Laboratories and small plants that run dielectric barrier discharge reactors, for ozone, surface cleaning and research, need a rack-mounted high-voltage AC power supply. They now tie up a bench with separate generators and transformers. The supply must light a reactor and hold it at full power all day, under front-panel or host control. One technician must be able to pull it out for service.

Other units sit directly above and below it, so air is free only at the front and sides. Side rails in the rack carry the weight. The site provides live and neutral on a 25 A circuit, and a separate 4 mm² earth lead with an M4 ring.

| Need | Target or limit |
|---|---|
| Volume | 300 a year |
| Output into the reactor | at least 9 kV rms, 0.9 A and 2.5 kW, continuous |
| Reactor frequencies | 22 to 35 kHz |
| Mains | 220 V ± 10 %, single phase, within 25 A |
| Rack | 19 inch, 2U: panel 482.6 mm wide, slots 465.1 × 76.2 mm; height up to 88.9 mm; body up to 450 mm wide |
| Depth behind the panel | up to 500 mm with the mains plug fitted |
| Mass | up to 18 kg |
| Pull at either side of the front | the unit's own weight |
| High-voltage lead | sprung 4 mm pin on an insulated stem, 8.5 mm diameter × 100 mm |
| Return lead | M6 fork or ring lug |
| Host | two D-sub 9 cables, jack screws 25 mm apart |
| Safety | output stops if the reactor guard opens or the supply overheats, without software |
| Surroundings | indoor, 0 to 35 °C, IP20 |
| Cost | factory cost up to €1,500; product-specific tooling up to €10,000 |

---

**Ten kilovolts from a 310 V bus**

I rate the supply at 10 kV, 1 A and 3 kW, which leaves a tenth or more over the reactor's needs. That is 10 kVA for 3 kW of real power, so the load is mostly capacitance and the bridge has to carry its current.

Rectified mains gives 220 × 1.41 = 310 V, and I estimate 284 V under load. A full bridge makes a square wave from it with a fundamental of 0.9 × 284 = 256 V. A transformer that steps this straight up to 9 kV needs a ratio of 35, and 0.9 A at the output then means 32 A in the bridge. I use a ratio of 18 instead, and let a series choke ring with the reactor's capacitance to supply the rest. The bridge current falls to 18 × 0.9 = 16 A, or 18 A at my rating, which suits four 650 V, 50 A transistors.

One choke value can't serve the whole band. I wind 36 turns on a pot core gapped to 190 nH per turn squared: 36² × 190 nH = 246 µH, for the lower frequencies. A tap at 150 µH serves the upper ones. The two leads are exchanged on the power board, so changing range means taking the cover off.

At low mains I expect 3,300 W / (198 V × 0.72) = 23 A, where 0.72 is my estimate of the power factor. A 1 mH line reactor holds it there; without it I estimate 29 A, too much for the site. An active power-factor stage would do better, but it needs more switches, heat sink and board area than this case and cost leave. I use 4 mm² mains wire and a two-pole 25 A breaker.

**A coil that fits under 87 mm**

Between floor and cover I have 84 mm. The transformer lies on its side, with round 30 mm ferrite legs. At 20 kHz the flux is 556 V / (4.44 × 20,000 × 40 turns × 707 mm²) = 0.22 T, under the 0.3 T I allow.

All the turns on one leg would be simpler to wind. In the same length, though, the primary grows from 3 to 6 mm deep and the secondary from 4 to 8 mm. The air between the coil and the earthed sheet then shrinks from 8.75 to 1.75 mm. So each leg carries half: 20 primary turns, an earthed foil screen, and 360 secondary turns in six sections. Each section holds 10,000 / 12 = 833 V. Between screen and secondary there are 5.5 mm of laminate and resin.

Both legs are vacuum-cast in one epoxy jacket, 66.5 mm over each leg. At 14.1 kV peak, 8.75 mm of air sees about 1.6 kV/mm, little more than half of what air stands. The 23 kV peak that may follow a trip would make it 2.6 kV/mm, too near breakdown. Laminate cradles and caps clamp the yokes through rubber pads. The choke is held from above by a laminate bar on two pillars, because a bolt through its centre would heat in the field of the gap.

**One stream of air for everything hot**

I expect about 300 W of loss. With 65 m³/h, the air warms by 300 / (0.018 m³/s × 1,200 J/m³K) = 14 K. Rear exhaust would compete with the terminals, and top vents would be blocked by the next unit. Two 80 mm fans therefore draw through 5 mm slots in the front panel and push along the heat sink. The air then turns back past the coil to 18 slots on the right, seen from the rear, and some leaves through six on the left. A window in the fan bracket blows fresh air on the choke.

The fins point down, so the flat side of the sink carries the transistors and the power board. The stack is 28 mm of sink, 10 mm of spacer, 1.6 mm of board and 40 mm capacitors, and it leaves 4 mm under the insulating film in the cover.

**Live metal at the rear wall**

The lead's 100 mm stem sets the socket. A PTFE tube with a 9 mm bore puts a brass contact 100 mm behind its mouth. The contact ends near the coil, and the free lead between them is only 49 mm long. The return lug is clamped by a knurled knob on an M6 stud in an acetal bush. Both terminals sit in laminate plates over 24 mm holes in the steel.

For the stop function, one 12 V loop runs through thermostats on sink, choke and coil, a cover switch and the reactor's guard contact on the analog port. It feeds the relays and the gate drive, so an open contact stops the output whatever the controller does.

**Made without press tools**

At 300 a year and €10,000 of tooling, stamped or die-cast cases are out. The pan, with its rear wall folded up, and the U-shaped cover are 1.5 mm galvanised steel, laser-cut, bent and powder-coated. The fan bracket and air guide are the same sheet, left uncoated. Studs and standoffs are pressed flush into the floor, since 2U leaves only 1.9 mm over an 87 mm case, and the loaded floor may sag by 1 mm. The front panel is 3 mm 5052 aluminium.

Apart from the jacket, the insulators are turned or routed from bar, tube and sheet, so they need no moulds. The tooling money goes to the heat sink's extrusion die and the jacket's casting mould. Fans, breaker, cores, line reactor, auxiliary supply, connectors and semiconductors are bought.

Assembly starts with the pressed fasteners and the rear terminals; the mains inlet and the ports come with their leads soldered on. The power stage is built on its sink and lowered in, followed by fans, boards and line reactor. Most signal leads go in while both sides of the sink are open. The cast coil gets its cores and drops into the cradles; the choke follows, and both are clamped from above. The front panel is plugged in and screwed on, then the cover closes the case.

**Check against the brief**

- Output of 9 kV, 0.9 A and 2.5 kW: to be tested; sized for 10 kV, 1 A and 3 kW.
- 22 to 35 kHz: to be tested. Two choke settings share the band, and any one reactor uses only a few kHz of it.
- Mains within 25 A: 23 A by estimate at 198 V, to be tested. The power factor of about 0.72 is poor, and whether the site takes its harmonics must be asked of the buyer.
- Rack: panel width and slots met. The body is 440.8 mm wide over its screw heads, met. I expect the loaded floor to sag about 1 mm. With that and the 0.2 mm labels on top, an 88 mm case would stand 89.2 mm high and miss the 88.9 mm limit. So the case is 87 mm high, and 87 + 0.2 + 1 = 88.2 mm: within the limit by estimate, but not shown until measured under load. That leaves 0.7 mm for paint and a deeper sag.
- Depth: met, 367 + 78 = 445 mm with the plug.
- Mass: about 16 kg by estimate, against 18 kg; a finished unit must be weighed.
- Pull: not yet shown for 160 N on one handle. The panel's far screws take 160 × 18.5 / 413 = 7.2 N, so the panel sees 7.2 N × 318 mm / 37.5 mm³ = 61 MPa at the first intake slot, where 25 mm of its height is left. The pan's flange sees 160 N × 8.4 mm / 29 mm³ = 46 MPa at its bend. The panel holds, even if the slot's end doubles its stress: 5052-H32 yields at about 160 MPa or more. But the flange may also take the panel's moment at the screws, up to 160 N × 26.9 mm / 29 mm³ = 148 MPa, and DX51D has no guaranteed yield. The pan needs a grade that has one, such as S250GD.
- High-voltage pin, M6 lug, M4 earth ring and D-sub cables: met, with a 9 mm bore 100 mm deep, an M6 stud, an M4 screw and jack screws 25 mm apart.
- Stop without software: provided in the wiring, to be tested. The mains filter and auxiliary supply stay live until the breaker is off. The leads from the inlet to the breaker stay live even then. Since changing range opens the case, a warning on the cover has the mains plug pulled first. Safe opening is still missed: a resistor fixed across the bus must discharge its capacitors, and its value and the wait before opening have to be worked out. The wait must then stand in the warning.
- 0 to 35 °C, continuous: to be tested. The coil may reach about 115 °C, and the thermostat on its jacket opens at 95 °C. The jacket's temperature there must be worked out, or the supply may stop itself at full power.
- IP20: met; vents are 5 mm wide and the socket bore 9 mm.
- Cost: not costed. Bent sheet, turned and routed insulators and bought units serve it. Parts and labour, and the die and mould, have yet to be priced.

Three weak spots remain. The mains cord has no earth, so safety depends on the installer fitting the separate lead. A monitor could take the rack or a host cable for that earth, so the label beside the inlet tells him to fit the lead before the mains plug and to remove it last. The host ports are clamped but not isolated; isolators must be added. With no spark gap, an unlit reactor may ring to about 23 kV peak after a trip; the output lead and divider are 30 kV parts for that reason. The air round the coil has no such reserve, so a spark gap or another limiter must go in.

The model that follows lacks the bus discharge, the voltage limiter, the host isolators and the pan's stronger steel. I won't release it without these and the wait in the cover's warning, nor before the case has been measured under load.

design.py (build123d, millimetres) builds the pieces and their assembly, and ends with product, the parts list, where each made piece names the folder of its shop programs. Its other words: bodies: what moves as one, the first standing still; joins: how the copies of a body hold; joints: a tree, each at 0 in the pose drawn; holds_by: the pair that keeps a setting, or hand, or load; stops: copies that meet at the end of a range; order: each copy with the way it comes from, and how far; show: about six seconds of the product at work; comes_out: pulls right out; in_place: wound, tied or threaded where it sits; yearly: how many are made in a year; spec: the ratings, loads, sizes and flows of such a product; harnesses: wires and cables with their ends, holds and runs, cut to length. Part 1 of 3:

FILE: design.py
"""2U rack supply for dielectric barrier discharges: 220 V in; 10 kV, 1 A, 3 kW, 20 to 40 kHz out. The rear wall is at y = 0."""
from build123d import *


# ---- Case
WIDTH, HEIGHT, DEPTH = 435, 87, 367  # the loaded floor may sag by 1, and 2U ends at 88.9
SHEET, BEND_R = 1.5, 1.5
EDGE_BREAK = 0.25  # on the cut edges of cover and front panel that a hand meets
MID_Z = HEIGHT / 2
COVER_PLAY = 0.4  # a side, for two bends and their paint
PAN_X, SIDE_H = WIDTH / 2 - SHEET - COVER_PLAY, 83
SEAM, LIP, RELIEF = 0.5, 12, 2
CORNER = 3.2  # the rear wall's corners are open as far as its bends reach
FLANGE_W, FLANGE_Z, SIDE_END, TAB_L, FRONT_LIP = 22, 6, DEPTH - 5, 22, (360, 15)  # the display board passes 0.5 over the lip
COVER_SCREWS = [(13, 70), (40, 13), (190, 13), (340, 13)]  # (y, z); the first ties in the rear wall's tab
COVER_PIN_AT, PIN_NOTCH = (100, 75), 5  # the cover sits one way round only, and must rise 10 before it can slide
VENT_W, VENT_PITCH, VENT_COUNT = 5, 8, 20
EXHAUSTS, EXHAUST_H, INTAKE_H = [(-1, (287, 48), 6), (1, (275, 48), 18)], 50, 62  # (side, place, slots)
PANEL_W, PANEL_T, RACK_HOLES, RACK_SLOT = 482.6, 3, (465.1, 76.2), (10, 6.6)  # IEC 60297, 2U
PANEL_SCREWS = [(x, z) for x in (-206.5, 206.5) for z in range(14, 75, 20)] + [(-130, 9.5), (60, 9.5)]
HANDLE_X, HANDLE_SPAN, HANDLE_REACH, HANDLE_D, HANDLE_R, HANDLE_TAP = 188, 60, 38, 8, 16, 12
M2_5_CLEAR, M3_CLEAR, M4_CLEAR, CLINCH_M3, CLINCH_M4, STANDOFF_M4 = 2.9, 3.4, 4.5, 4.2, 5.4, 7.1

# ---- Rear wall, places as (x, z)
ROW_Z = 42
INLET, POST, SOCKET, EARTH = (-156.5, ROW_Z), (60, ROW_Z), (156.5, ROW_Z), (-205, 8)
PORT_X = -57.5
PORTS = [(PORT_X, 60), (PORT_X, 31.5)]
PORT_CUT, JACK_PITCH, JACK_THREAD = (18.5, 11.5), 25, 2.84  # IEC 60807 shell E, 4-40 UNC
PORT_BACK, PORT_CUP = 6.2, 3  # insert and solder cups
INLET_FLANGE, INLET_T, INLET_THREAD, INLET_HOLE, INLET_NOSE, INLET_BACK = 30, 2.5, 22, 21, 15, 14
INLET_POLES = [(-4, 4), (4, 4), (-4, -4), (4, -4)]  # live, neutral, earth, spare
PLUG_END, PLUG_CLAMP = 78, 70
PLATE_W, PLATE_T, PLATE_PITCH, TERMINAL_HOLE = 29, 2, 21.5, 24
NECK_D, NECK_PITCH, NECK_END, NECK_FLAT = 16, 1, -7, 6  # M16 x 1 on bush and tube
# Post and socket are measured outward from the wall's face.
BUSH_D, BUSH_STEP, BUSH_NOSE_D, BUSH_TOP, BUSH_R, BUSH_BORE = 25, 8, 21, 14, 1.5, 8
STUD_D, COLLAR_D, COLLAR_TOP, STUD_TOP, STUD_END = 6, 14, 18, 31, -16
UNDERCUT_D, UNDERCUT_W = 4.7, 2  # lets the knob run down to the collar
KNURL_D, KNURL_END, KNURL_LEAD, SHANK_D, SHANK_END = BUSH_BORE + 0.1, 6, 0.6, BUSH_BORE - 0.2, -4
KNOB_D, KNOB_H, KNOB_CHAMFER, KNOB_BORE, KNOB_DEPTH = 18, 22, 0.8, 7, 16
TUBE_D, TUBE_TOP, TUBE_BORE = 18.5, 7, 9
TUBE_TAIL_D, TUBE_FLAT, CREEPAGE = 14, 7, 100
CONTACT_THREAD, CONTACT_NOSE, CONTACT_RELIEF, TUBE_TAP = 10, 10, 8.5, 12  # M10 x 1
TUBE_END = TUBE_TOP - CREEPAGE - CONTACT_NOSE
CONTACT_D, CONTACT_H, CONTACT_R, CONTACT_TAIL, CONTACT_FLATS, FLATS_H = 14, 12, 1.5, 6, 12, 7
PIN_D, PIN_DEPTH, FUNNEL_D, FUNNEL_ANGLE = 4, 20, 8.4, 60  # takes a sprung 4 mm pin on a stem of 8.5 x 100
LUG_T, LUG_REACH, BARREL_D, EARTH_BARREL, LOCK_T = 0.8, 11, 4.5, 6, 0.5  # barrels for wires to 1.5 mm2, and of 4 mm2
LABEL, SHORT_LABEL, HAZARD_SIDE, FILM = (29.5, 16), (29.5, 14), 46, 0.2
LABELS = [(x, 66.5) for x, _ in (INLET, POST, SOCKET)] + [(PORT_X, 74), (-186.5, ROW_Z)]  # the last tells when to fit the earth lead
SHORT_LABEL_AT, HAZARD_AT = (PORT_X, 10), (165, 16)
SERVICE_LABEL, SERVICE_AT = (90, 30), (90, 22)

# ---- Cooling
SINK_X, SINK_Y, SINK_W, SINK_L, SINK_H, SINK_BASE = -35, 200, 160, 200, 28, 6
FIN_T, FIN_PITCH, FIN_COUNT, SINK_LEG, SINK_FOOT = 2.5, 8, 19, 3, 13
SINK_TOP, SINK_FRONT = SHEET + SINK_H, SINK_Y + SINK_L / 2
SINK_STUDS = [(SINK_X + x, SINK_Y + y) for x in (-87, 87) for y in (-80, 80)]
FAN, FAN_T, FAN_BORE, FAN_PITCH, FAN_Y = 80, 25, 76, 71.5, 336
FAN_X = [SINK_X - 40.5, SINK_X + 40.5]
FAN_SCREWS = [(x + i * FAN_PITCH / 2, MID_Z + j * FAN_PITCH / 2) for x in FAN_X for i in (-1, 1) for j in (-1, 1)]
BRACKET_X, BRACKET_H, BRACKET_FOOT, GUIDE_FOOT = 86, 84.5, 18, 16
BRACKET_STUDS = [(SINK_X + x, y) for x in (-97, 97) for y in (308, 323)]
GUIDE_SCREWS = [(SINK_X + x, SINK_FRONT - 10.5) for x in (-60, 60)]
INTERLOCK_AT, INTERLOCK_T, INTERLOCK_SET = (SINK_X + BRACKET_X, 315.5, 71), 10.3, 4  # set in slots to 1 mm of overtravel
INTERLOCK_BODY, INTERLOCK_HOLES = (27.8, 15.9), [(-11.1, 5.15), (11.1, -5.15)]
INTERLOCK_TAB, INTERLOCK_POLES = (0.5, 7, 4.8), 8  # common and make contact: 4.8 mm tabs to IEC 61210
NOZZLE_AT, NOZZLE, BAFFLE, BAFFLE_T = (316, 42), (20, 28), (22, 66), 6
THERMISTOR_AT, THERMISTOR_TAP = Vector(SINK_X + SINK_W / 2, 212, SINK_TOP - SINK_BASE / 2), 11
THERMOSTAT = (20, 8, 4)

# ---- Boards: size, centre, then holes and terminals about that centre
PCB, PCB_CORNER, STANDOFF_H, SPACER_H, DISPLAY_STANDOFF = 1.6, 2, 8, 10, 16
INPUT_SIZE, INPUT_AT = (76, 200), Vector(-171, 125, STANDOFF_H)
INPUT_HOLES = [(x, y) for x in (-32, 32) for y in (-80, 0, 80)]
INPUT_J = {"mains": (0, 90), "out": (0, -90), "aux": (0, 57), "relays": (3.5, -66)}
POWER_SIZE, POWER_AT = (160, 196), Vector(SINK_X, 198, SINK_TOP + SPACER_H)
POWER_HOLES = [(-52, -93), (52, -93), (-36, 57.5), (36, 57.5), (-36, -44), (68, 1)]
POWER_J = {"mains": (-68.5, -88.5), "choke": (68.5, -88.5), "primary": (71, -15), "drive": (0, -78)}
SHIELD, SHIELD_T = (168, 200), 0.25  # 4 above the bus capacitors' vents
IGBTS = [(-28 + 3 * FIN_PITCH * k, 12) for k in range(4)]
IGBT_T, PAD_T, IGBT_LEADS = 5, 0.3, [(-5.45, -20), (0, -20), (5.45, -20)]  # TO-247
RECTIFIER, RECTIFIER_T = (-60, 9), 7.5
RECTIFIER_LEADS = [(-2.35, -9.05), (-9.05, 9.05), (9.05, 9.05), (9.05, -9.05)]
ACCESS_D = 7  # screwdriver holes
CONTROL_SIZE, CONTROL_AT = (130, 70), Vector(-50, 57, STANDOFF_H)
CONTROL_HOLES = [(x, y) for x in (-60, 60) for y in (-30, 30)]
CONTROL_J = {"supply": (-50, 29), "left fan": (-40, 29), "relays": (-28, 29), "drive": (12, 29), "interlock": (31, 29),
             "right fan": (41, 29), "thermistor": (51, 29), "divider": (58, 16), "return": (58, -16),
             "display": (34, -27), "digital": (-24, -29), "analog": (-6, -29)}
DISPLAY_SIZE, DISPLAY_X = (126, 56), 125
DISPLAY_HOLES = [(x, y) for x in (-58, 58) for y in (-23, 23)]
LCD_AT, LCD_WINDOW, ENCODER_AT, LAMP_AT, DISPLAY_J = (-14, 0), (66, 16), (43, -5), (43, 17), (36, -21)
LCD_PINS = [(-32 + 2.54 * k, 15.5) for k in range(16)]
ENCODER_PINS = [(-7.5, 2.5), (-7.5, 0), (-7.5, -2.5), (7, 2.5), (7, -2.5)]
ENCODER_LUGS, LUG_HOLE = [(0, -5.6), (0, 5.6)], 2.6
LAMP_PINS = [(-1.27, 0), (1.27, 0)]
RIBBON_NETS = "+5V GND +3V3 RS E D4 D5 D6 D7 ENC_A ENC_B PUSH RUN GND"

# ---- Bought units
BREAKER_AT, BREAKER_DEPTH, BREAKER_PITCH, ROCKER = (-160, 46), 35, 42, (20, 26)
BREAKER_TAB, BREAKER_POLES = (6.3, 0.8, 8), (18, 20)  # line above, load below: 6.3 mm tabs to IEC 61210
AUX_AT, AUX_EARS = (-171, 292), [(-31, 0), (31, 0)]
AUX_BLOCK, AUX_TERMINALS, AUX_POLES = (46, 12, 14), [(-15, -39), (15, -39)], 7.5  # mains, 12 V
DIVIDER_AT, DIVIDER_EARS = (186, 70), [(0, -31), (0, 31)]
SENSOR_AT, SENSOR_EARS, SENSOR_EYE = (130, 15), [(-14, 0), (14, 0)], 19
REACTOR_AT, REACTOR_EARS, REACTOR_COIL = (75, 56), [(x, y) for x in (-32, 32) for y in (-23.5, 23.5)], (52, 56, 58)
EAR_T = 3

# ---- What holds and joins the wiring
WALL_BOND, PANEL_BOND, FLOOR_BONDS = (66, 40), (-130, 22), [(-196, 345), (78, 14), (80, 100)]  # on the floor: panel, return, screens
CLIP_BASE, CLIP_T, BRIDGE, TIE_WAY = 14, 1.2, (7, 5, 2.6), (4, 1.4)  # for ties to 3.6 wide
ANCHOR_W, ANCHOR_REACH, MAINS_PAIR, COAX_D = 10, 10, 9.7, 2.5
WALL_ANCHORS, FLOOR_ANCHORS = [(y, 62) for y in (82, 164, 246)], [(x, 8.5) for x in (-135, -80, -20)]
RIBBON_WAY, RIBBON_CLIP_W, RIBBON_Z = (1.2, 18.4), 10, 17.5
LEAD_WINDOW, LEAD_REACH = (20, 8), 34
BAR_TIES, INLINE_PLUGS = [(-42, 17.5), (-10, 17.5)], {"choke": (60, 336, 52), "coil": (69, 336, 52)}
TANK_POST_AT, TANK_POST_FLATS, TANK_POST_H, TANK_POST_TAP = (82, 292), 10, 65, 12

# ---- Transformer and choke
# The bridge's 255 V gives 4.6 kV through 40 : 720 turns. The choke and 16 uH of leakage ring with the cell's capacitance and raise
# that to 10 kV, at 18 A in the bridge. Its 150 uH tap suits cells that run at 30 to 40 kHz, its whole 245 uH those at 20 to 30 kHz.
OUTPUT_KV, OUTPUT_AMPS, LOWEST_HZ = 10, 1, 20000
CORE_AT = Vector(132, 206.5, MID_Z)
LEG_D, LEG_L, LEG_PITCH, YOKE_W, YOKE_H, YOKE_T = 30, 48, 70, 102, 32, 28
# Each leg carries half of the primary, an earthed screen and half of the secondary. Along the coil, -z is the end of the primary's leads.
LEGS = HOT, COLD = Pos(0, -LEG_PITCH / 2), Pos(0, LEG_PITCH / 2)
BOBBIN_BORE, BOBBIN_L, SHOULDER_L, LEAD_SLOT = 31.5, 93, 3, 20  # the fired core strays by 2 %; silicone fills the gaps
PRIMARY_TURNS, PRIMARY_BARREL, PRIMARY_D, PRIMARY_L, SCREEN_D, SCREEN_L = 20, 34.5, 40.5, 82, 41, 80
SECTION_TURNS, SECTIONS, SECTION_W, RIB_T, CHEEK_T, CROSSOVER_W = 60, 6, 10.5, 2, 4, 6
SECONDARY_BORE, SECONDARY_BARREL, SECTION_D, WRAP_D, WRAP_L, JACKET_D = 46, 52, 60, 61, 57, 66.5
SPIGOT_D, SECONDARY_L = SECONDARY_BORE - 0.2, BOBBIN_L - SHOULDER_L
WEB_T, RIDGE_W, RIDGE_TOP, RIDGE_RUN, SEAT_TOP = 28, 12, 42, 45, 34
RATIO = SECTION_TURNS * SECTIONS // PRIMARY_TURNS
TANK_AMPS = RATIO * OUTPUT_AMPS
RETURN_LEAD, HV_LEAD, LITZ_LEAD, SCREEN_LEAD, LINK_LEAD = 3.2, 4, 4, 2, 3.2
SECTION_Z = [-BOBBIN_L / 2 + SHOULDER_L + CHEEK_T + SECTION_W / 2 + k * (SECTION_W + RIB_T) for k in range(SECTIONS)]
LEAD_END, SLOT_R = BOBBIN_L / 2 + 2, (SECONDARY_BARREL + SECTION_D) / 4
PRIMARY_ENDS = [leg * Pos(-19.5, y, -LEAD_END) for leg in LEGS for y in (-5, 5)]
SCREEN_ENDS = [leg * Pos(-21.3, 0, -LEAD_END) for leg in LEGS]
RETURN_END = COLD * Pos(0, SLOT_R, LEAD_END)
OUTPUT_END = (0, -RIDGE_TOP - 2, SECTION_Z[-1] - RIDGE_RUN)
SADDLE_L, SADDLE_T, SADDLE_PITCH, SADDLE_SPAN, NOTCH_W = 136, 16, 120, 130, YOKE_W + 2
CORE_PAD, PAD_SQUEEZE = (30, 12, 5), 1  # presses with about 400 N
CRADLE_H, CRADLE_NOTCH, CRADLE_HOLE = MID_Z - SHEET, YOKE_H / 2, 8
# The caps reach to 1 under the cover: they keep it off the coil, and duct the air over the coil.
CAP_H, CAP_NOTCH, CAP_GRIP, CAP_BORE = CRADLE_H - 1, YOKE_H / 2 + CORE_PAD[2] - PAD_SQUEEZE, 8, 9
SADDLE_X = [CORE_AT.X + side * SADDLE_SPAN / 2 for side in (-1, 1)]
SADDLE_SCREWS = [(x, CORE_AT.Y + side * SADDLE_PITCH / 2) for x in SADDLE_X for side in (-1, 1)]
POT_D, POT_BORE, POT_POST, POT_H, POT_WINDOW, POT_GAP = 87, 67, 31.7, 70, 48, 9.5  # PM 87/70, ground to 190 nH
CHOKE_AT, CHOKE_TURNS, CHOKE_BARREL, CHOKE_D, CHOKE_WRAP_D, CHOKE_L = (152, 313), 36, 35.5, 62, 63, 44
CHOKE_BAR, CHOKE_BAR_T, CHOKE_POSTS, CHOKE_PADS = (114, 30), 6, [(-50, 0), (50, 0)], [(-33, 0), (33, 0)]
NUT_M4, WASHER_M4, CHOKE_PILLAR = 3.2, 0.8, 70
CHOKE_BAR_Z = SHEET + WASHER_M4 + NUT_M4 + CHOKE_PILLAR

BASE = (Align.CENTER, Align.CENTER, Align.MIN)
HANG = (Align.CENTER, Align.CENTER, Align.MAX)
BESIDE = (Align.CENTER, Align.MIN, Align.MIN)
HALF = SHEET / 2
TOP, BELOW, REAR, FRONT, LEFT, RIGHT = (0, 0, 1), (0, 0, -1), (0, -1, 0), (0, 1, 0), (-1, 0, 0), (1, 0, 0)


def about(centre, points):
    """Points given about a centre, in the centre's own frame."""
    x, y, *_ = centre
    return [(x + i, y + j) for i, j in points]


UNIT_STUDS = about(AUX_AT, AUX_EARS) + about(DIVIDER_AT, DIVIDER_EARS) + about(REACTOR_AT, REACTOR_EARS) + about(SENSOR_AT, SENSOR_EARS)
CHOKE_STUDS = about(CHOKE_AT, CHOKE_POSTS)
FLOOR_STUDS = SINK_STUDS + BRACKET_STUDS + UNIT_STUDS + CHOKE_STUDS + FLOOR_BONDS + [TANK_POST_AT] + about((0, ANCHOR_REACH), FLOOR_ANCHORS)
WALL_STUDS = [WALL_BOND] + about((0, ANCHOR_REACH), WALL_ANCHORS)
BOARD_POSTS = about(INPUT_AT, INPUT_HOLES) + about(CONTROL_AT, CONTROL_HOLES)
SINK_TAPS = about(POWER_AT, POWER_HOLES + IGBTS) + GUIDE_SCREWS
PLATE_HOLES = [(i * PLATE_PITCH / 2, j * PLATE_PITCH / 2) for i in (-1, 1) for j in (-1, 1)]
FLANGE_SCREWS = [p for centre in (INLET, POST, SOCKET) for p in about(centre, PLATE_HOLES)]
JACK_HOLES = [(-JACK_PITCH / 2, 0), (JACK_PITCH / 2, 0)]
JACKS = [p for port in PORTS for p in about(port, JACK_HOLES)]
HANDLE_SCREWS = [(i * HANDLE_X, MID_Z + j * HANDLE_SPAN / 2) for i in (-1, 1) for j in (-1, 1)]
BREAKER_HOLES = [(0, -BREAKER_PITCH / 2), (0, BREAKER_PITCH / 2)]


def folded(*points):
    """The section of bent sheet along its middle line."""
    with BuildSketch() as section:
        with BuildLine():
            FilletPolyline(*points, radius=BEND_R + HALF)
        trace(line_width=SHEET)
    return section.sketch


def discs(points, d):
    with BuildSketch() as pattern:
        with Locations(*points):
            Circle(d / 2)
    return pattern.sketch


def stepped(*steps):
    """The half section of a round piece, from steps of (diameter, from, to)."""
    with BuildSketch() as section:
        for d, low, high in steps:
            with Locations((0, low)):
                Rectangle(d / 2, high - low, align=Align.MIN)
    return section.sketch


def rim(part, z):
    """The outer round edge at a height."""
    return part.edges().filter_by(GeomType.CIRCLE).filter_by_position(Axis.Z, z - 0.01, z + 0.01).sort_by(SortBy.RADIUS)[-1]


# ---------------------------------------------------------------- Case and cooling
def make_pan():
    wall_x, wall_top, side_start = PAN_X - HALF, HEIGHT - SHEET - SEAM - HALF, TAB_L + RELIEF
    with BuildPart() as pan:
        with BuildSketch(Plane.XZ.offset(-side_start)):  # floor and side walls
            add(folded((-wall_x, SIDE_H), (-wall_x, HALF), (wall_x, HALF), (wall_x, SIDE_H)))
        extrude(amount=SIDE_END - side_start, dir=(0, 1, 0))
        with BuildSketch(Plane.YZ):  # rear wall and its top lip
            add(folded((side_start, HALF), (HALF, HALF), (HALF, wall_top), (LIP, wall_top)))
        extrude(amount=PAN_X - CORNER, both=True)
        with BuildSketch(Plane.XY.offset(CORNER)):  # its tabs, in line with the side walls
            add(folded((-wall_x, TAB_L), (-wall_x, HALF), (wall_x, HALF), (wall_x, TAB_L)))
        extrude(amount=wall_top + HALF - 2 * CORNER, dir=(0, 0, 1))
        with BuildSketch(Plane.YZ):  # front lip
            add(folded((SIDE_END, HALF), (DEPTH - HALF, HALF), (DEPTH - HALF, FRONT_LIP[1])))
        extrude(amount=FRONT_LIP[0] / 2, both=True)
        with BuildSketch(Plane.XY.offset(FLANGE_Z)):  # flanges for the front panel
            for side in (-1, 1):
                add(folded((side * wall_x, SIDE_END), (side * wall_x, DEPTH - HALF), (side * (PAN_X - FLANGE_W), DEPTH - HALF)))
        extrude(amount=SIDE_H - FLANGE_Z, dir=(0, 0, 1))
        with BuildSketch(Plane.XZ):  # rear openings
            add(discs([INLET], INLET_HOLE))
            add(discs([POST, SOCKET], TERMINAL_HOLE))
            add(discs(FLANGE_SCREWS, M2_5_CLEAR))
            add(discs([EARTH], CLINCH_M4))
            add(discs(JACKS, 3.2))
            with Locations(*PORTS):
                RectangleRounded(*PORT_CUT, 1)
        extrude(amount=-SHEET, mode=Mode.SUBTRACT)
        with BuildSketch():  # seats of the clinch studs and standoffs
            add(discs(BOARD_POSTS, CLINCH_M3))
            add(discs(SADDLE_SCREWS, STANDOFF_M4))
            add(discs(FLOOR_STUDS, 4))
        extrude(amount=SHEET, mode=Mode.SUBTRACT)
        for side, at, slots in EXHAUSTS:
            with BuildSketch(Plane.YZ), Locations(at):
                RectangleRounded(slots * VENT_PITCH, EXHAUST_H, 3)
            extrude(amount=side * PAN_X, mode=Mode.SUBTRACT)
        with BuildSketch(Plane.YZ):  # seats of the studs in the left wall
            add(discs(WALL_STUDS, 4))
        extrude(amount=-PAN_X, mode=Mode.SUBTRACT)
        with BuildSketch(Plane.YZ):  # seats of the cover nuts, notches for its pins
            add(discs(COVER_SCREWS, CLINCH_M3))
            with Locations((COVER_PIN_AT[0], SIDE_H)):
                SlotCenterToCenter(2 * (SIDE_H - COVER_PIN_AT[1]), PIN_NOTCH, rotation=90)
        extrude(amount=PAN_X, both=True, mode=Mode.SUBTRACT)
        with BuildSketch(Plane.XZ.offset(-DEPTH)):
            add(discs(PANEL_SCREWS, CLINCH_M4))
        extrude(amount=SHEET, mode=Mode.SUBTRACT)
    return pan.part


def make_cover(deburred=True):
    x, top = WIDTH / 2 - HALF, HEIGHT - HALF
    with BuildPart() as cover:
        with BuildSketch(Plane.XZ):
            add(folded((-x, SEAM), (-x, top), (x, top), (x, SEAM)))
        extrude(amount=DEPTH - SEAM, dir=(0, 1, 0))
        for side, at, slots in EXHAUSTS:
            with BuildSketch(Plane.YZ), Locations(at), GridLocations(VENT_PITCH, 0, slots, 1):
                SlotOverall(EXHAUST_H, VENT_W, rotation=90)
            extrude(amount=side * WIDTH / 2, mode=Mode.SUBTRACT)
        if deburred:  # ends, lower rims and vents, on both faces
            near, *_, far = cover.edges().group_by(Axis.Y)
            rims = cover.edges().filter_by(Axis.Y).group_by(Axis.Z)[0]
            vents = [edge for face in cover.faces() for slot in face.inner_wires() for edge in slot.edges()]
            chamfer(near + far + rims + vents, EDGE_BREAK)
        with BuildSketch(Plane.YZ):
            add(discs(COVER_SCREWS + [COVER_PIN_AT], 4))
        extrude(amount=WIDTH / 2, both=True, mode=Mode.SUBTRACT)
    return cover.part


def make_front_panel():
    """Seen from behind, lying on its front face."""
    display = lambda points: [(DISPLAY_X - x, MID_Z + y) for x, y in points]
    with BuildPart() as panel:
        with BuildSketch():
            with Locations((0, MID_Z)):
                RectangleRounded(PANEL_W, HEIGHT, 1.5)
                with GridLocations(*RACK_HOLES, 2, 2):
                    SlotOverall(*RACK_SLOT, mode=Mode.SUBTRACT)
        extrude(amount=PANEL_T)
        with BuildSketch():  # intake and openings for the controls
            with Locations((SINK_X, MID_Z)), GridLocations(VENT_PITCH, 0, VENT_COUNT, 1):
                SlotOverall(INTAKE_H, VENT_W, rotation=90)
            with Locations(BREAKER_AT):
                RectangleRounded(ROCKER[0] + 1, ROCKER[1] + 2, 1)
            with Locations(*display([LCD_AT])):
                RectangleRounded(*LCD_WINDOW, 1.5)
            add(discs(about(BREAKER_AT, BREAKER_HOLES), M3_CLEAR))
            add(discs(HANDLE_SCREWS + PANEL_SCREWS, M4_CLEAR))
            add(discs([PANEL_BOND], 4))
            add(discs(display(DISPLAY_HOLES), CLINCH_M3))
            add(discs(display([ENCODER_AT]), 8))
            add(discs(display([LAMP_AT]), 5.5))
        extrude(amount=PANEL_T, mode=Mode.SUBTRACT)
    return panel.part


def make_handle():
    x = HANDLE_SPAN / 2
    with BuildPart() as handle:
        with BuildLine(Plane.XZ):
            FilletPolyline((-x, 0), (-x, HANDLE_REACH), (x, HANDLE_REACH), (x, 0), radius=HANDLE_R)
        with BuildSketch():
            add(discs([(-x, 0)], HANDLE_D))
        sweep()
        extrude(discs([(-x, 0), (x, 0)], 4), HANDLE_TAP, mode=Mode.SUBTRACT)
    return handle.part


def sink_section():
    with BuildSketch() as section:
        with Locations((0, SINK_H)):
            Rectangle(SINK_W, SINK_BASE, align=(Align.CENTER, Align.MAX))
            with GridLocations(FIN_PITCH, 0, FIN_COUNT, 1):
                Rectangle(FIN_T, SINK_H - 1, align=(Align.CENTER, Align.MAX))
        with GridLocations(SINK_W - SINK_LEG, 0, 2, 1):
            Rectangle(SINK_LEG, SINK_H, align=(Align.CENTER, Align.MIN))
        with GridLocations(SINK_W + SINK_FOOT, 0, 2, 1):
            Rectangle(SINK_FOOT, SINK_LEG, align=(Align.CENTER, Align.MIN))
    return section.sketch


def make_heat_sink():
    own = lambda points: about((-SINK_X, -SINK_Y), points)
    with BuildPart() as sink:
        with BuildSketch(Plane.XZ):
            add(sink_section())
        extrude(amount=SINK_L / 2, both=True)
        with BuildSketch(Plane.XY.offset(SINK_H)):  # tapped through the base, between the fins
            add(discs(own(SINK_TAPS), 3))
            add(discs(own(about(POWER_AT, [RECTIFIER])), 4))
        extrude(amount=-SINK_BASE, mode=Mode.SUBTRACT)
        extrude(discs(own(SINK_STUDS), M4_CLEAR), SINK_LEG, mode=Mode.SUBTRACT)
        with Locations(Plane(THERMISTOR_AT - (SINK_X, SINK_Y, SHEET), z_dir=(1, 0, 0))):
            Hole(1.5, THERMISTOR_TAP)
    return sink.part


def make_fan_bracket():
    """Drawn in the case's frame. Its cheeks duct the air to the fins, and a nozzle in one blows on the choke."""
    left, right, wall = SINK_X - BRACKET_X + HALF, SINK_X + BRACKET_X - HALF, FAN_Y - HALF
    start, corner = SINK_FRONT + SEAM, FAN_Y - 5
    with BuildPart() as bracket:
        with BuildSketch(Plane.XY.offset(FLANGE_Z)):
            add(folded((left, corner), (left, wall), (right, wall), (right, corner)))
        extrude(amount=BRACKET_H - FLANGE_Z, dir=(0, 0, 1))
        with Locations((SINK_X, wall, FLANGE_Z)):  # the wall reaches down between the bends
            Box(2 * (BRACKET_X - 5), SHEET, FLANGE_Z - SHEET - SEAM, align=HANG)
        with BuildSketch(Plane.XZ.offset(-start)):  # cheeks and feet
            for x, side in ((left, -1), (right, 1)):
                add(folded((x, BRACKET_H), (x, SHEET + HALF), (x + side * BRACKET_FOOT, SHEET + HALF)))
        extrude(amount=corner - start, dir=(0, 1, 0))
        with BuildSketch(Plane.XZ.offset(-FAN_Y)):
            add(discs([(x, MID_Z) for x in FAN_X], FAN_BORE))
            add(discs(FAN_SCREWS, M4_CLEAR))
        extrude(amount=SHEET, mode=Mode.SUBTRACT)
        with BuildSketch(Plane.YZ.offset(INTERLOCK_AT[0])):
            with Locations(*about(INTERLOCK_AT[1:], INTERLOCK_HOLES)):
                SlotCenterToCenter(INTERLOCK_SET, M3_CLEAR, rotation=90)
            with Locations(NOZZLE_AT):
                RectangleRounded(*NOZZLE, 3)
        extrude(amount=-SHEET, mode=Mode.SUBTRACT)
        extrude(discs(BRACKET_STUDS, 4.8), 2 * SHEET, mode=Mode.SUBTRACT)
    return bracket.part


def make_air_guide():
    """Turns the air down into the fins; its slots bleed some over the power board."""
    height = BRACKET_H - SINK_TOP
    with BuildPart() as guide:
        with BuildSketch(Plane.YZ):
            add(folded((-GUIDE_FOOT, HALF), (-HALF, HALF), (-HALF, height)))
        extrude(amount=BRACKET_X, both=True)
        with BuildSketch(Plane.XZ):
            with Locations((0, height / 2)), GridLocations(30, 16, 5, 2):
                SlotOverall(22, 4)
        extrude(amount=SHEET, mode=Mode.SUBTRACT)
        extrude(discs(about((-SINK_X, -SINK_FRONT), GUIDE_SCREWS), M3_CLEAR), SHEET, mode=Mode.SUBTRACT)
    return guide.part


def plate(size, thickness, corner, *holes):
    """A flat piece with round corners; holes are (points, diameter)."""
    with BuildPart() as flat:
        with BuildSketch():
            RectangleRounded(*size, corner)
            for points, d in holes:
                add(discs(points, d), mode=Mode.SUBTRACT)
        extrude(amount=thickness)
    return flat.part


def make_fan_baffle():
    """Closes the gap beside the fans, so that they draw no spent air."""
    return plate(BAFFLE, BAFFLE_T, 1)


def make_label():
    return plate(LABEL, FILM, 1.5)


def make_short_label():
    return plate(SHORT_LABEL, FILM, 1.5)


def make_service_label():
    """Has the mains plug pulled before the cover is opened."""
    return plate(SERVICE_LABEL, FILM, 1.5)


def make_hazard_label():
    with BuildPart() as label:
        with BuildSketch() as outline:
            Triangle(a=HAZARD_SIDE, b=HAZARD_SIDE, c=HAZARD_SIDE)
            fillet(outline.vertices(), 1)
        extrude(amount=FILM)
    return label.part


# ---------------------------------------------------------------- Output terminals
def terminal_plate(flat):
    """Its D hole keys the neck against turning."""
    with BuildPart() as keyed:
        add(plate((PLATE_W, PLATE_W), PLATE_T, 2, ([(0, 0)], NECK_D + 0.3), (PLATE_HOLES, M2_5_CLEAR)))
        with Locations((0, flat + 0.15)):
            Box(NECK_D, 2, PLATE_T, align=BESIDE)
    return keyed.part


def make_socket_plate():
    return terminal_plate(TUBE_FLAT)


def make_post_plate():
    return terminal_plate(NECK_FLAT)


def make_socket_tube():
    with BuildPart() as tube:
        with BuildSketch(Plane.XZ):
            add(stepped((TUBE_D, PLATE_T, TUBE_TOP), (NECK_D, NECK_END, PLATE_T), (TUBE_TAIL_D, TUBE_END, NECK_END)))
        revolve()
        chamfer([rim(tube, z) for z in (TUBE_TOP, NECK_END, TUBE_END)], 0.5)
        with Locations((0, 0, TUBE_TOP)):
            CounterSinkHole(TUBE_BORE / 2, TUBE_BORE / 2 + 0.5, counter_sink_angle=90)
        with Locations((0, 0, TUBE_END)):
            Hole(CONTACT_THREAD / 2, TUBE_TAP)
        with Locations((0, TUBE_FLAT, NECK_END)):
            Box(NECK_D, 2, PLATE_T - NECK_END, align=BESIDE, mode=Mode.SUBTRACT)
    return tube.part


def make_socket_contact():
    """Screws into the tube's inner end. A spanner holds its flats while the lugs are clamped to its back, metal to metal."""
    with BuildPart() as contact:
        with BuildSketch(Plane.XZ):
            add(stepped((CONTACT_THREAD, UNDERCUT_W, CONTACT_NOSE), (CONTACT_RELIEF, 0, UNDERCUT_W), (CONTACT_D, -CONTACT_H, 0),
                        (4, -CONTACT_H - CONTACT_TAIL, -CONTACT_H)))
        revolve()
        chamfer([rim(contact, CONTACT_NOSE), rim(contact, -CONTACT_H - CONTACT_TAIL)], 0.5)
        fillet(rim(contact, -CONTACT_H), CONTACT_R)
        with Locations((0, 0, CONTACT_NOSE)):
            CounterSinkHole(PIN_D / 2, FUNNEL_D / 2, PIN_DEPTH, FUNNEL_ANGLE)
        with PolarLocations(0, 2), Locations((0, CONTACT_FLATS / 2, -CONTACT_H)):
            Box(CONTACT_D, 2, FLATS_H, align=BESIDE, mode=Mode.SUBTRACT)
    return contact.part


def make_post_bush():
    with BuildPart() as bush:
        with BuildSketch(Plane.XZ):
            add(stepped((BUSH_NOSE_D, BUSH_STEP, BUSH_TOP), (BUSH_D, PLATE_T, BUSH_STEP), (NECK_D, NECK_END, PLATE_T)))
        revolve()
        fillet([rim(bush, BUSH_TOP), rim(bush, BUSH_STEP)], BUSH_R)
        chamfer(rim(bush, NECK_END), 0.5)
        Hole(BUSH_BORE / 2)
        with Locations((0, NECK_FLAT, NECK_END)):
            Box(NECK_D, 2, PLATE_T - NECK_END, align=BESIDE, mode=Mode.SUBTRACT)
    return bush.part


def make_post_stud():
    # The knurl under the collar keeps it from turning in the bush; its crests, 0.3 over the bore, are left off
    with BuildPart() as stud:
        with BuildSketch(Plane.XZ):
            add(stepped((STUD_D, STUD_END, STUD_TOP), (COLLAR_D, BUSH_TOP, COLLAR_TOP),
                        (KNURL_D, KNURL_END + KNURL_LEAD, BUSH_TOP), (SHANK_D, SHANK_END, KNURL_END)))
        revolve()
        with Locations((0, 0, KNURL_END)):
            Cone(SHANK_D / 2, KNURL_D / 2, KNURL_LEAD, align=BASE)
        with Locations((0, 0, COLLAR_TOP + UNDERCUT_W / 2)):
            add(ring(COLLAR_D, UNDERCUT_D, UNDERCUT_W), mode=Mode.SUBTRACT)
        chamfer([rim(stud, STUD_TOP), rim(stud, STUD_END)], 0.5)
    return stud.part


def make_return_knob():
    # The diamond knurl is rolled into this plain rim on the lathe
    with BuildPart() as knob:
        Cylinder(KNOB_D / 2, KNOB_H, align=BASE)
        chamfer([rim(knob, 0), rim(knob, KNOB_H)], KNOB_CHAMFER)
        Cylinder(KNOB_BORE / 2, KNOB_DEPTH, align=BASE, mode=Mode.SUBTRACT)
    return knob.part


# ---------------------------------------------------------------- Boards
def make_input_board():
    return plate(INPUT_SIZE, PCB, PCB_CORNER, (INPUT_HOLES, 3.2))


def make_power_board():
    leads = [p for at in IGBTS for p in about(at, IGBT_LEADS)] + about(RECTIFIER, RECTIFIER_LEADS)
    return plate(POWER_SIZE, PCB, PCB_CORNER, (POWER_HOLES, 3.2), (IGBTS, ACCESS_D), ([RECTIFIER], ACCESS_D + 2), (leads, 1.5))


def make_control_board():
    return plate(CONTROL_SIZE, PCB, PCB_CORNER, (CONTROL_HOLES, 3.2))


def make_display_board():
    pins = about(LCD_AT, LCD_PINS) + about(ENCODER_AT, ENCODER_PINS) + about(LAMP_AT, LAMP_PINS)
    return plate(DISPLAY_SIZE, PCB, PCB_CORNER, (DISPLAY_HOLES, 3.2), (pins, 1), (about(ENCODER_AT, ENCODER_LUGS), LUG_HOLE))


def make_shield():
    """Lines the cover over the power board."""
    return plate(SHIELD, SHIELD_T, 3)


# ---------------------------------------------------------------- Transformer and choke
def ring(d, bore, length):
    with BuildPart() as sleeve:
        Cylinder(d / 2, length)
        Hole(bore / 2)
    return sleeve.part


def make_primary_bobbin(spigot=SPIGOT_D):
    """Its cheeks centre the secondary bobbin, which stops on its shoulder."""
    end = BOBBIN_L / 2
    with BuildPart() as bobbin:
        with BuildSketch(Plane.XZ):
            add(stepped((SECONDARY_BARREL, -end, SHOULDER_L - end), (spigot, -end, end)))
        revolve()
        Hole(BOBBIN_BORE / 2)
        add(ring(SECONDARY_BORE, PRIMARY_BARREL, PRIMARY_L), mode=Mode.SUBTRACT)
        with Locations(Rot(0, 0, 90) * Pos(0, PRIMARY_BARREL / 2, -end)):  # lets the leads out and the resin in
            Box(LEAD_SLOT, SECTION_D, BOBBIN_L, align=BESIDE, mode=Mode.SUBTRACT)
    return bobbin.part


def make_primary_winding():
    return ring(PRIMARY_D, PRIMARY_BARREL, PRIMARY_L)


def make_coil_screen():
    """Taped foil with an insulated overlap. A failure of the high-voltage barrier goes to earth, not to the mains."""
    return ring(SCREEN_D, PRIMARY_D, SCREEN_L)


def make_secondary_bobbin():
    with BuildPart() as bobbin:
        with Locations((0, 0, SHOULDER_L / 2)):
            add(ring(SECTION_D, SECONDARY_BORE, SECONDARY_L))
        with Locations(*[(0, 0, z) for z in SECTION_Z]):
            add(make_secondary_winding(), mode=Mode.SUBTRACT)
        with Locations((0, SECONDARY_BARREL / 2, -BOBBIN_L / 2)):  # through cheeks and ribs: the wire enters each section at its floor
            Box(CROSSOVER_W, SECTION_D, BOBBIN_L, align=BESIDE, mode=Mode.SUBTRACT)
    return bobbin.part


def make_secondary_winding():
    return ring(SECTION_D, SECONDARY_BARREL, SECTION_W)


def coil_lead(d, bend, *corners):
    # Only the cast-in end of a lead is a piece, and the rest a harness; the link and the primary's leads are the windings' own wire
    with BuildPart() as lead:
        with BuildLine() as path:
            FilletPolyline(*corners, radius=bend)
        with BuildSketch(Plane(path.line @ 0, z_dir=path.line % 0)):
            Circle(d / 2)
        sweep()
        with Locations((0, 0, corners[0][2])):
            add(make_secondary_winding(), mode=Mode.SUBTRACT)
    return lead.part


def make_output_lead():
    """From the top of the last section, primed, along the jacket's ridge; its two bends take a pull."""
    y, z = RIDGE_W / 2 - RIDGE_TOP, SECTION_Z[-1]
    return coil_lead(HV_LEAD, 6, (0, 1 - SECTION_D / 2, z), (0, y, z), (0, y, z - RIDGE_RUN), OUTPUT_END)


def make_coil_link():
    """From the top of the cold leg's last section, through the hot leg's cheek, to the floor of its first."""
    middle, floor, z = -LEG_PITCH / 2, SLOT_R - LEG_PITCH, SECTION_Z[0]
    side = z - SECTION_W / 2
    return coil_lead(LINK_LEAD, 2.5, (0, 1 - SECTION_D / 2, z), (0, middle, z), (0, middle, side - 3), (0, floor, side - 3), (0, floor, side))


def make_return_lead():
    """From the floor of the first section, out through the cheek's slot."""
    return make_round(0, (RETURN_LEAD, SECTION_Z[-1] + SECTION_W / 2 - LEAD_END, 0))


def make_primary_lead():
    return make_round(0, (LITZ_LEAD, 0, LEAD_END - PRIMARY_L / 2))


def make_screen_lead():
    return make_round(0, (SCREEN_LEAD, 0, LEAD_END - SCREEN_L / 2))


def make_coil_wrap():
    """Glass cloth over the sections, between the leads. The resin soaks it, and it keeps the jacket from cracking."""
    return ring(WRAP_D, SECTION_D, WRAP_L)


SECTION_PLACES = [leg * Pos(0, 0, z) for leg in LEGS for z in SECTION_Z]
WRAP_PLACES = [leg * Pos(0, 0, sum(SECTION_Z) / SECTIONS) for leg in LEGS]


def coil_inserts(spigot=SPIGOT_D):
    """All that lies in the mould, by name."""
    kinds = {"tube": (make_primary_bobbin(spigot), LEGS), "bobbin": (make_secondary_bobbin(), LEGS), "section": (make_secondary_winding(), SECTION_PLACES),
             "primary": (make_primary_winding(), LEGS), "screen": (make_coil_screen(), LEGS), "wrap": (make_coil_wrap(), WRAP_PLACES),
             "litz": (make_primary_lead(), PRIMARY_ENDS), "earth": (make_screen_lead(), SCREEN_ENDS),
             "return": (make_return_lead(), [RETURN_END]), "link": (make_coil_link(), [COLD]), "output": (make_output_lead(), [HOT])}
    return {f"{name}{k}": place * part for name, (part, places) in kinds.items() for k, place in enumerate(places, 1)}


def make_coil_jacket():
    """Cast round the coils of both legs at once, so that no air lies between the windings."""
    # The resin in the spigots' fits and in the ribs' slots is left out
    room = [*coil_inserts(SECONDARY_BORE).values(), *[place * ring(SECTION_D, SECONDARY_BORE, WRAP_L) for place in WRAP_PLACES]]
    with BuildPart() as jacket:
        Box(WEB_T, LEG_PITCH, BOBBIN_L)
        with Locations(*LEGS):
            Cylinder(JACKET_D / 2, BOBBIN_L)
        with BuildSketch(Plane.XZ.offset(LEG_PITCH / 2)), Locations((0, SECTION_Z[-1] - RIDGE_RUN / 2)):  # ridge over the output lead
            SlotCenterToCenter(RIDGE_RUN, RIDGE_W, rotation=90)
        extrude(amount=RIDGE_TOP)
        with BuildSketch(Plane.YZ), Locations((LEG_PITCH / 2, SECTION_Z[-1])):  # the thermostat's seat, over the earthed end
            RectangleRounded(THERMOSTAT[1] + 2, THERMOSTAT[0] + 2, 1)
        extrude(amount=-SEAT_TOP)
        with Locations(*LEGS):
            Hole(BOBBIN_BORE / 2 + 1)
        add(room, mode=Mode.SUBTRACT)
    return jacket.part


def saddle(height, notch, hole):
    """Half of a clamp round the core's yoke, hanging from its parting face."""
    with BuildPart() as half:
        Box(SADDLE_L, SADDLE_T, height, align=HANG)
        Box(NOTCH_W, SADDLE_T, notch, align=HANG, mode=Mode.SUBTRACT)
        with GridLocations(SADDLE_PITCH, 0, 2, 1):
            Hole(hole / 2)
    return half.part


def make_core_cradle():
    return saddle(CRADLE_H, CRADLE_NOTCH, CRADLE_HOLE)


def make_core_cap():
    with BuildPart() as cap:
        add(saddle(CAP_H, CAP_NOTCH, M4_CLEAR))
        with Locations((0, 0, -CAP_GRIP)), GridLocations(SADDLE_PITCH, 0, 2, 1):  # counterbores
            Cylinder(CAP_BORE / 2, CAP_H, align=HANG, mode=Mode.SUBTRACT)
        with Locations((0, 0, -CAP_NOTCH)), GridLocations(LEG_PITCH, 0, 2, 1):  # let the primary's leads out straight
            Box(LEAD_WINDOW[0], SADDLE_T, LEAD_WINDOW[1], align=HANG, mode=Mode.SUBTRACT)
    return cap.part


def make_core_pad():
    return plate(CORE_PAD[:2], CORE_PAD[2], 2)


def make_choke_winding():
    return ring(CHOKE_D, CHOKE_BARREL, CHOKE_L)


def make_choke_wrap():
    """Aramid tape, turned up at the cheeks, between the live winding and the pot."""
    return ring(CHOKE_WRAP_D, CHOKE_D, CHOKE_L)


def make_choke_bar():
    """Clamps the pot from outside, since the field in its gap would heat a centre bolt."""
    return plate(CHOKE_BAR, CHOKE_BAR_T, 3, (CHOKE_POSTS, M4_CLEAR))


# ---------------------------------------------------------------- Bought units
def make_choke_core():
    """One half of the pot, standing on its mating face."""
    with BuildPart() as pot:
        Cylinder(POT_D / 2, POT_H / 2, align=BASE)
        add(ring(POT_BORE, POT_POST, POT_WINDOW), mode=Mode.SUBTRACT)
        Cylinder(POT_POST / 2, POT_GAP, mode=Mode.SUBTRACT)
        Hole(4.25)
        with BuildSketch(), PolarLocations(0, 2):  # openings for leads and air
            Polygon((18, -12), (47, -35), (47, 35), (18, 12), align=None)
        extrude(amount=POT_H / 2, mode=Mode.SUBTRACT)
    return pot.part


def make_choke_former():
    with BuildPart() as former:
        add(ring(POT_BORE - 1, POT_POST + 0.3, POT_WINDOW - 1))
        add(ring(POT_BORE, CHOKE_BARREL, CHOKE_L), mode=Mode.SUBTRACT)
    return former.part


def make_line_reactor():
    """Holds the rectifier's current to 23 A at 198 V; without it that is 29 A."""
    with BuildPart() as reactor:
        add(plate((84, 60), EAR_T, 2, (REACTOR_EARS, 4.8)))
        Box(84, 30, 73, align=BASE)
        with Locations((0, 0, REACTOR_COIL[2])):
            Box(*REACTOR_COIL[:2], 40, align=HANG)
    return reactor.part


def make_ferrite_core():
    with BuildPart() as core:
        extrude(discs([(0, -LEG_PITCH / 2), (0, LEG_PITCH / 2)], LEG_D), LEG_L)
        with BuildSketch(Plane.XY.offset(LEG_L)):
            RectangleRounded(YOKE_H, YOKE_W, 6)
        extrude(amount=YOKE_T)
    return core.part


def make_mains_inlet():
    with BuildPart() as inlet:
        add(plate((INLET_FLANGE, INLET_FLANGE), INLET_T, 2.5, (PLATE_HOLES, M2_5_CLEAR)))
        Cylinder(INLET_THREAD / 2, INLET_NOSE, align=BASE)
        Cylinder(10, 8, align=HANG)
        extrude(discs(INLET_POLES, 4), -INLET_BACK)
    return inlet.part


def make_plug_ring():
    with BuildPart() as nut:
        with BuildSketch(Plane.XY.offset(7)):
            Circle(13.5)
            with PolarLocations(14.2, 12):
                Circle(1.3, mode=Mode.SUBTRACT)
        extrude(amount=17)
        Hole(INLET_THREAD / 2)
    return nut.part

def make_mains_plug():
    with BuildPart() as plug:
        with BuildSketch(Plane.XZ):  # insert, lock ring, back shell, clamp
            add(stepped((INLET_THREAD, INLET_NOSE, 28), (28, 28, 35), (21, 35, 53), (23, 53, 61), (19, 61, 64), (22, 64, PLUG_END)))
        revolve()
        fillet([rim(plug, z) for z in (28, 35, 61, PLUG_END)], 1.2)
        with Locations(Rot(0, 0, 45) * Pos(14, 0, 31.5)):  # the lock ring's screw
            Cylinder(2, 2, rotation=(0, 90, 0))
        with BuildSketch(Plane.XY.offset(38)), PolarLocations(10.3, 8):  # grip ribs
            Rectangle(2, 2.5)
        extrude(amount=13)
        with Locations((0, 0, PLUG_CLAMP)):  # the clamp's ears and screws
            Box(31, 4, 8)
            with GridLocations(27, 0, 2, 1):
                Cylinder(1.5, 10, rotation=(90, 0, 0))
        with Locations((0, 0, PLUG_END)):
            Hole(5.5, PLUG_END - PLUG_CLAMP)
    return plug.part


def d_shape(inset):
    with BuildSketch() as outline:
        Trapezoid(18.5 - 2 * inset, 9.2 - 2 * inset, 80, rotation=180)
        fillet(outline.vertices(), 2.8 - inset)
    return outline.sketch


PORT_PINS = [(2.77 * (k - 2), 1.42) for k in range(5)] + [(2.77 * (k - 1.5), -1.42) for k in range(4)]


def make_port_shell(inset):
    with BuildPart() as shell:
        with BuildSketch():
            RectangleRounded(30.8, 12.5, 1)
        extrude(amount=-1)
        extrude(discs(JACK_HOLES, 5.5), -4)
        extrude(discs(JACK_HOLES, JACK_THREAD), -4, mode=Mode.SUBTRACT)
        extrude(d_shape(inset), 6)
        extrude(d_shape(inset + 0.4), 6, both=True, mode=Mode.SUBTRACT)
    return shell.part


def make_digital_port():
    with BuildPart() as insert:
        extrude(d_shape(0.9), PORT_BACK, both=True)
        extrude(discs(PORT_PINS, 1.1), PORT_BACK, mode=Mode.SUBTRACT)
        extrude(discs(PORT_PINS, 1.6), -PORT_BACK - PORT_CUP)
    return insert.part


def make_analog_port():
    with BuildPart() as insert:
        with BuildSketch(Plane.XY.offset(-PORT_BACK)):
            add(d_shape(0.4))
        extrude(amount=7)
        extrude(discs(PORT_PINS, 1), 5.5)
        extrude(discs(PORT_PINS, 1.6), -PORT_BACK - PORT_CUP)
    return insert.part


def make_fan():
    with BuildPart() as fan:
        with BuildSketch():
            RectangleRounded(FAN, FAN, 4)
            Circle(FAN_BORE / 2, mode=Mode.SUBTRACT)
            Circle(16)
            with GridLocations(FAN_PITCH, FAN_PITCH, 2, 2):
                Circle(M4_CLEAR / 2, mode=Mode.SUBTRACT)
        extrude(amount=FAN_T)
        with PolarLocations(27, 4, 45):  # struts
            Box(24, 3, 3, align=BASE)
        with Locations((0, 0, 14)), PolarLocations(25, 7):  # blades
            Box(22, 20, 1.2, rotation=(50, 0, 0))
    return fan.part


def make_breaker():
    with BuildPart() as breaker:
        Box(38, 52, BREAKER_DEPTH, align=HANG)
        with Locations((0, 0, -6)):
            Cylinder(ROCKER[1] / 2, ROCKER[0] + 0.2, rotation=(0, 90, 0), mode=Mode.SUBTRACT)
        extrude(discs(BREAKER_HOLES, 3), -7, mode=Mode.SUBTRACT)
        with Locations((0, 0, -BREAKER_DEPTH)), GridLocations(*BREAKER_POLES, 2, 2):
            Box(*BREAKER_TAB, align=HANG)
    return breaker.part


def make_breaker_rocker():
    with BuildPart() as rocker:
        with BuildSketch(Plane.YZ):
            Circle(ROCKER[1] / 2 - 0.1)
            Polygon((0, 0), (10, 12), (0, 13.5), (-8, 17), align=None)
        extrude(amount=ROCKER[0] / 2, both=True)
    return rocker.part


def make_auxiliary_supply():
    with BuildPart() as supply:
        add(plate((72, 14), EAR_T, 3, (AUX_EARS, M4_CLEAR)))
        Box(48, 64, 28, align=BASE)
        with Locations((0, -38)):  # spring terminals, entered from above
            Box(*AUX_BLOCK, align=BASE)
        with Locations(*[(*at, AUX_BLOCK[2]) for at in AUX_TERMINALS]), GridLocations(AUX_POLES, 0, 2, 1):
            Hole(2.25, 10)
    return supply.part


def make_voltage_divider():
    with BuildPart() as divider:
        add(plate((14, 72), EAR_T, 3, (DIVIDER_EARS, M4_CLEAR)))
        Box(24, 48, 22, align=BASE)
    return divider.part


def make_return_sensor():
    with BuildPart() as sensor:
        add(plate((38, 14), EAR_T, 3, (SENSOR_EARS, M4_CLEAR)))
        Box(12, 22, 30, align=BASE)
        with Locations(Plane((0, 0, SENSOR_EYE), z_dir=(1, 0, 0))):
            Hole(4.5)
    return sensor.part


def bridged(base, thickness):
    """A base with a bridge for a cable tie. The leads run over it along x."""
    with BuildPart() as mount:
        add(base)
        with Locations((0, 0, thickness)):
            Box(*BRIDGE, align=BASE)
            Box(TIE_WAY[0], BRIDGE[1], TIE_WAY[1], align=BASE, mode=Mode.SUBTRACT)
    return mount.part


def make_cable_clip():
    return bridged(plate((CLIP_BASE, CLIP_BASE), CLIP_T, 2), CLIP_T)


def make_tie_anchor():
    half = ANCHOR_REACH / 2
    return bridged(Pos(0, half) * plate((ANCHOR_W, ANCHOR_W + ANCHOR_REACH), EAR_T, 2, ([(0, half)], M4_CLEAR)), EAR_T)


def make_ribbon_clip():
    """The ribbon runs upright along x, and is pushed in from above between two lips."""
    with BuildPart() as clip:
        with BuildSketch(Plane.YZ):
            Rectangle(*[side + 2 * CLIP_T for side in RIBBON_WAY])
            Rectangle(*RIBBON_WAY, mode=Mode.SUBTRACT)
            Rectangle(RIBBON_WAY[0] / 3, RIBBON_WAY[1], align=(Align.CENTER, Align.MIN), mode=Mode.SUBTRACT)
        extrude(amount=RIBBON_CLIP_W / 2, both=True)
    return clip.part


def make_ribbon_stand():
    with BuildPart() as stand:
        add(make_ribbon_clip())
        with Locations((0, 0, SHEET - RIBBON_Z)):
            Box(RIBBON_CLIP_W, RIBBON_WAY[0] + 2 * CLIP_T, RIBBON_Z - SHEET - RIBBON_WAY[1] / 2, align=BASE)
            add(plate((CLIP_BASE, CLIP_BASE), CLIP_T, 2))
    return stand.part


def make_interlock_switch():
    roller = (-22.9, HEIGHT - SHEET - INTERLOCK_AT[2] - 2.4)
    with BuildPart() as switch:
        add(plate(INTERLOCK_BODY, INTERLOCK_T, 2, (INTERLOCK_HOLES, 3.1)))
        with Locations((0, -INTERLOCK_BODY[1] / 2, INTERLOCK_T / 2)), GridLocations(INTERLOCK_POLES, 0, 2, 1):
            Box(*INTERLOCK_TAB, align=(Align.CENTER, Align.MAX, Align.CENTER))
        with BuildSketch(Plane.XY.offset(3)):  # lever and roller are drawn fixed, as the cover holds them down
            Polygon((9, 7), (9, 9.5), roller, (roller[0], roller[1] - 1), (8, 8.5), (8, 7), align=None)
            add(discs([roller], 4.8))
        extrude(amount=4.3)
    return switch.part


def make_igbt():
    with BuildPart() as igbt:
        with Locations((0, -4.5)):
            Box(16, 21, IGBT_T, align=BASE)
        Hole(1.8)
        for x, y in IGBT_LEADS:  # legs bent up into the board
            with Locations((x, y + 2.5, 2.2)):
                Box(1.2, 5.6, 0.6, align=BASE)
            with Locations((x, y, 2.2)):
                Box(1.2, 0.6, SPACER_H, align=BASE)
    return igbt.part


def make_rectifier():
    with BuildPart() as rectifier:
        add(plate((28.6, 28.6), RECTIFIER_T, 2, ([(0, 0)], 5)))
        extrude(discs(RECTIFIER_LEADS, 1.2), SPACER_H + 3)
    return rectifier.part


def make_lcd():
    with BuildPart() as lcd:
        extrude(discs(LCD_PINS, 0.8), 3, both=True)
        extrude(discs(LCD_PINS + [(-37.5, -15.5), (37.5, -15.5)], 2.4), 2.5)
        with Locations((0, 0, 2.5)):
            Box(80, 36, PCB, align=BASE)
            Box(71, 24, 10, align=BASE)
    return lcd.part


def make_encoder():
    with BuildPart() as encoder:
        Box(12, 12, 6.5, align=BASE)
        Box(16, 7, 2, align=BASE)
        extrude(discs(ENCODER_PINS, 0.8), -3)
        with Locations(*ENCODER_LUGS):
            Box(2, 0.6, 3, align=HANG)
        Cylinder(3.5, 13.5, align=BASE)
    return encoder.part


def make_encoder_shaft():
    with BuildPart() as shaft:
        Cylinder(3, 16.5, align=BASE)
        with Locations((0, 3, 4)):  # the flat that drives it
            Box(6, 3, 12.5, align=BASE, mode=Mode.SUBTRACT)
    return shaft.part


def make_setting_knob():
    with BuildPart() as knob:
        with BuildSketch(Plane.XY.offset(4)):
            Circle(11)
            with PolarLocations(11.5, 18):
                Circle(1.2, mode=Mode.SUBTRACT)
        extrude(amount=16)
        add(make_encoder_shaft(), mode=Mode.SUBTRACT)
    return knob.part


def make_lamp():
    with BuildPart() as lamp:
        Cylinder(2.5, DISPLAY_STANDOFF + 3, align=BASE)
        fillet(rim(lamp, DISPLAY_STANDOFF + 3), 2.3)
        extrude(discs(LAMP_PINS, 0.7), -3)
    return lamp.part


def lug_mouth(d, barrel):
    """Where the wire leaves a lug, along z."""
    return Pos(d + LUG_REACH, 0, barrel / 2 + 0.1) * Rot(0, 90, 0)
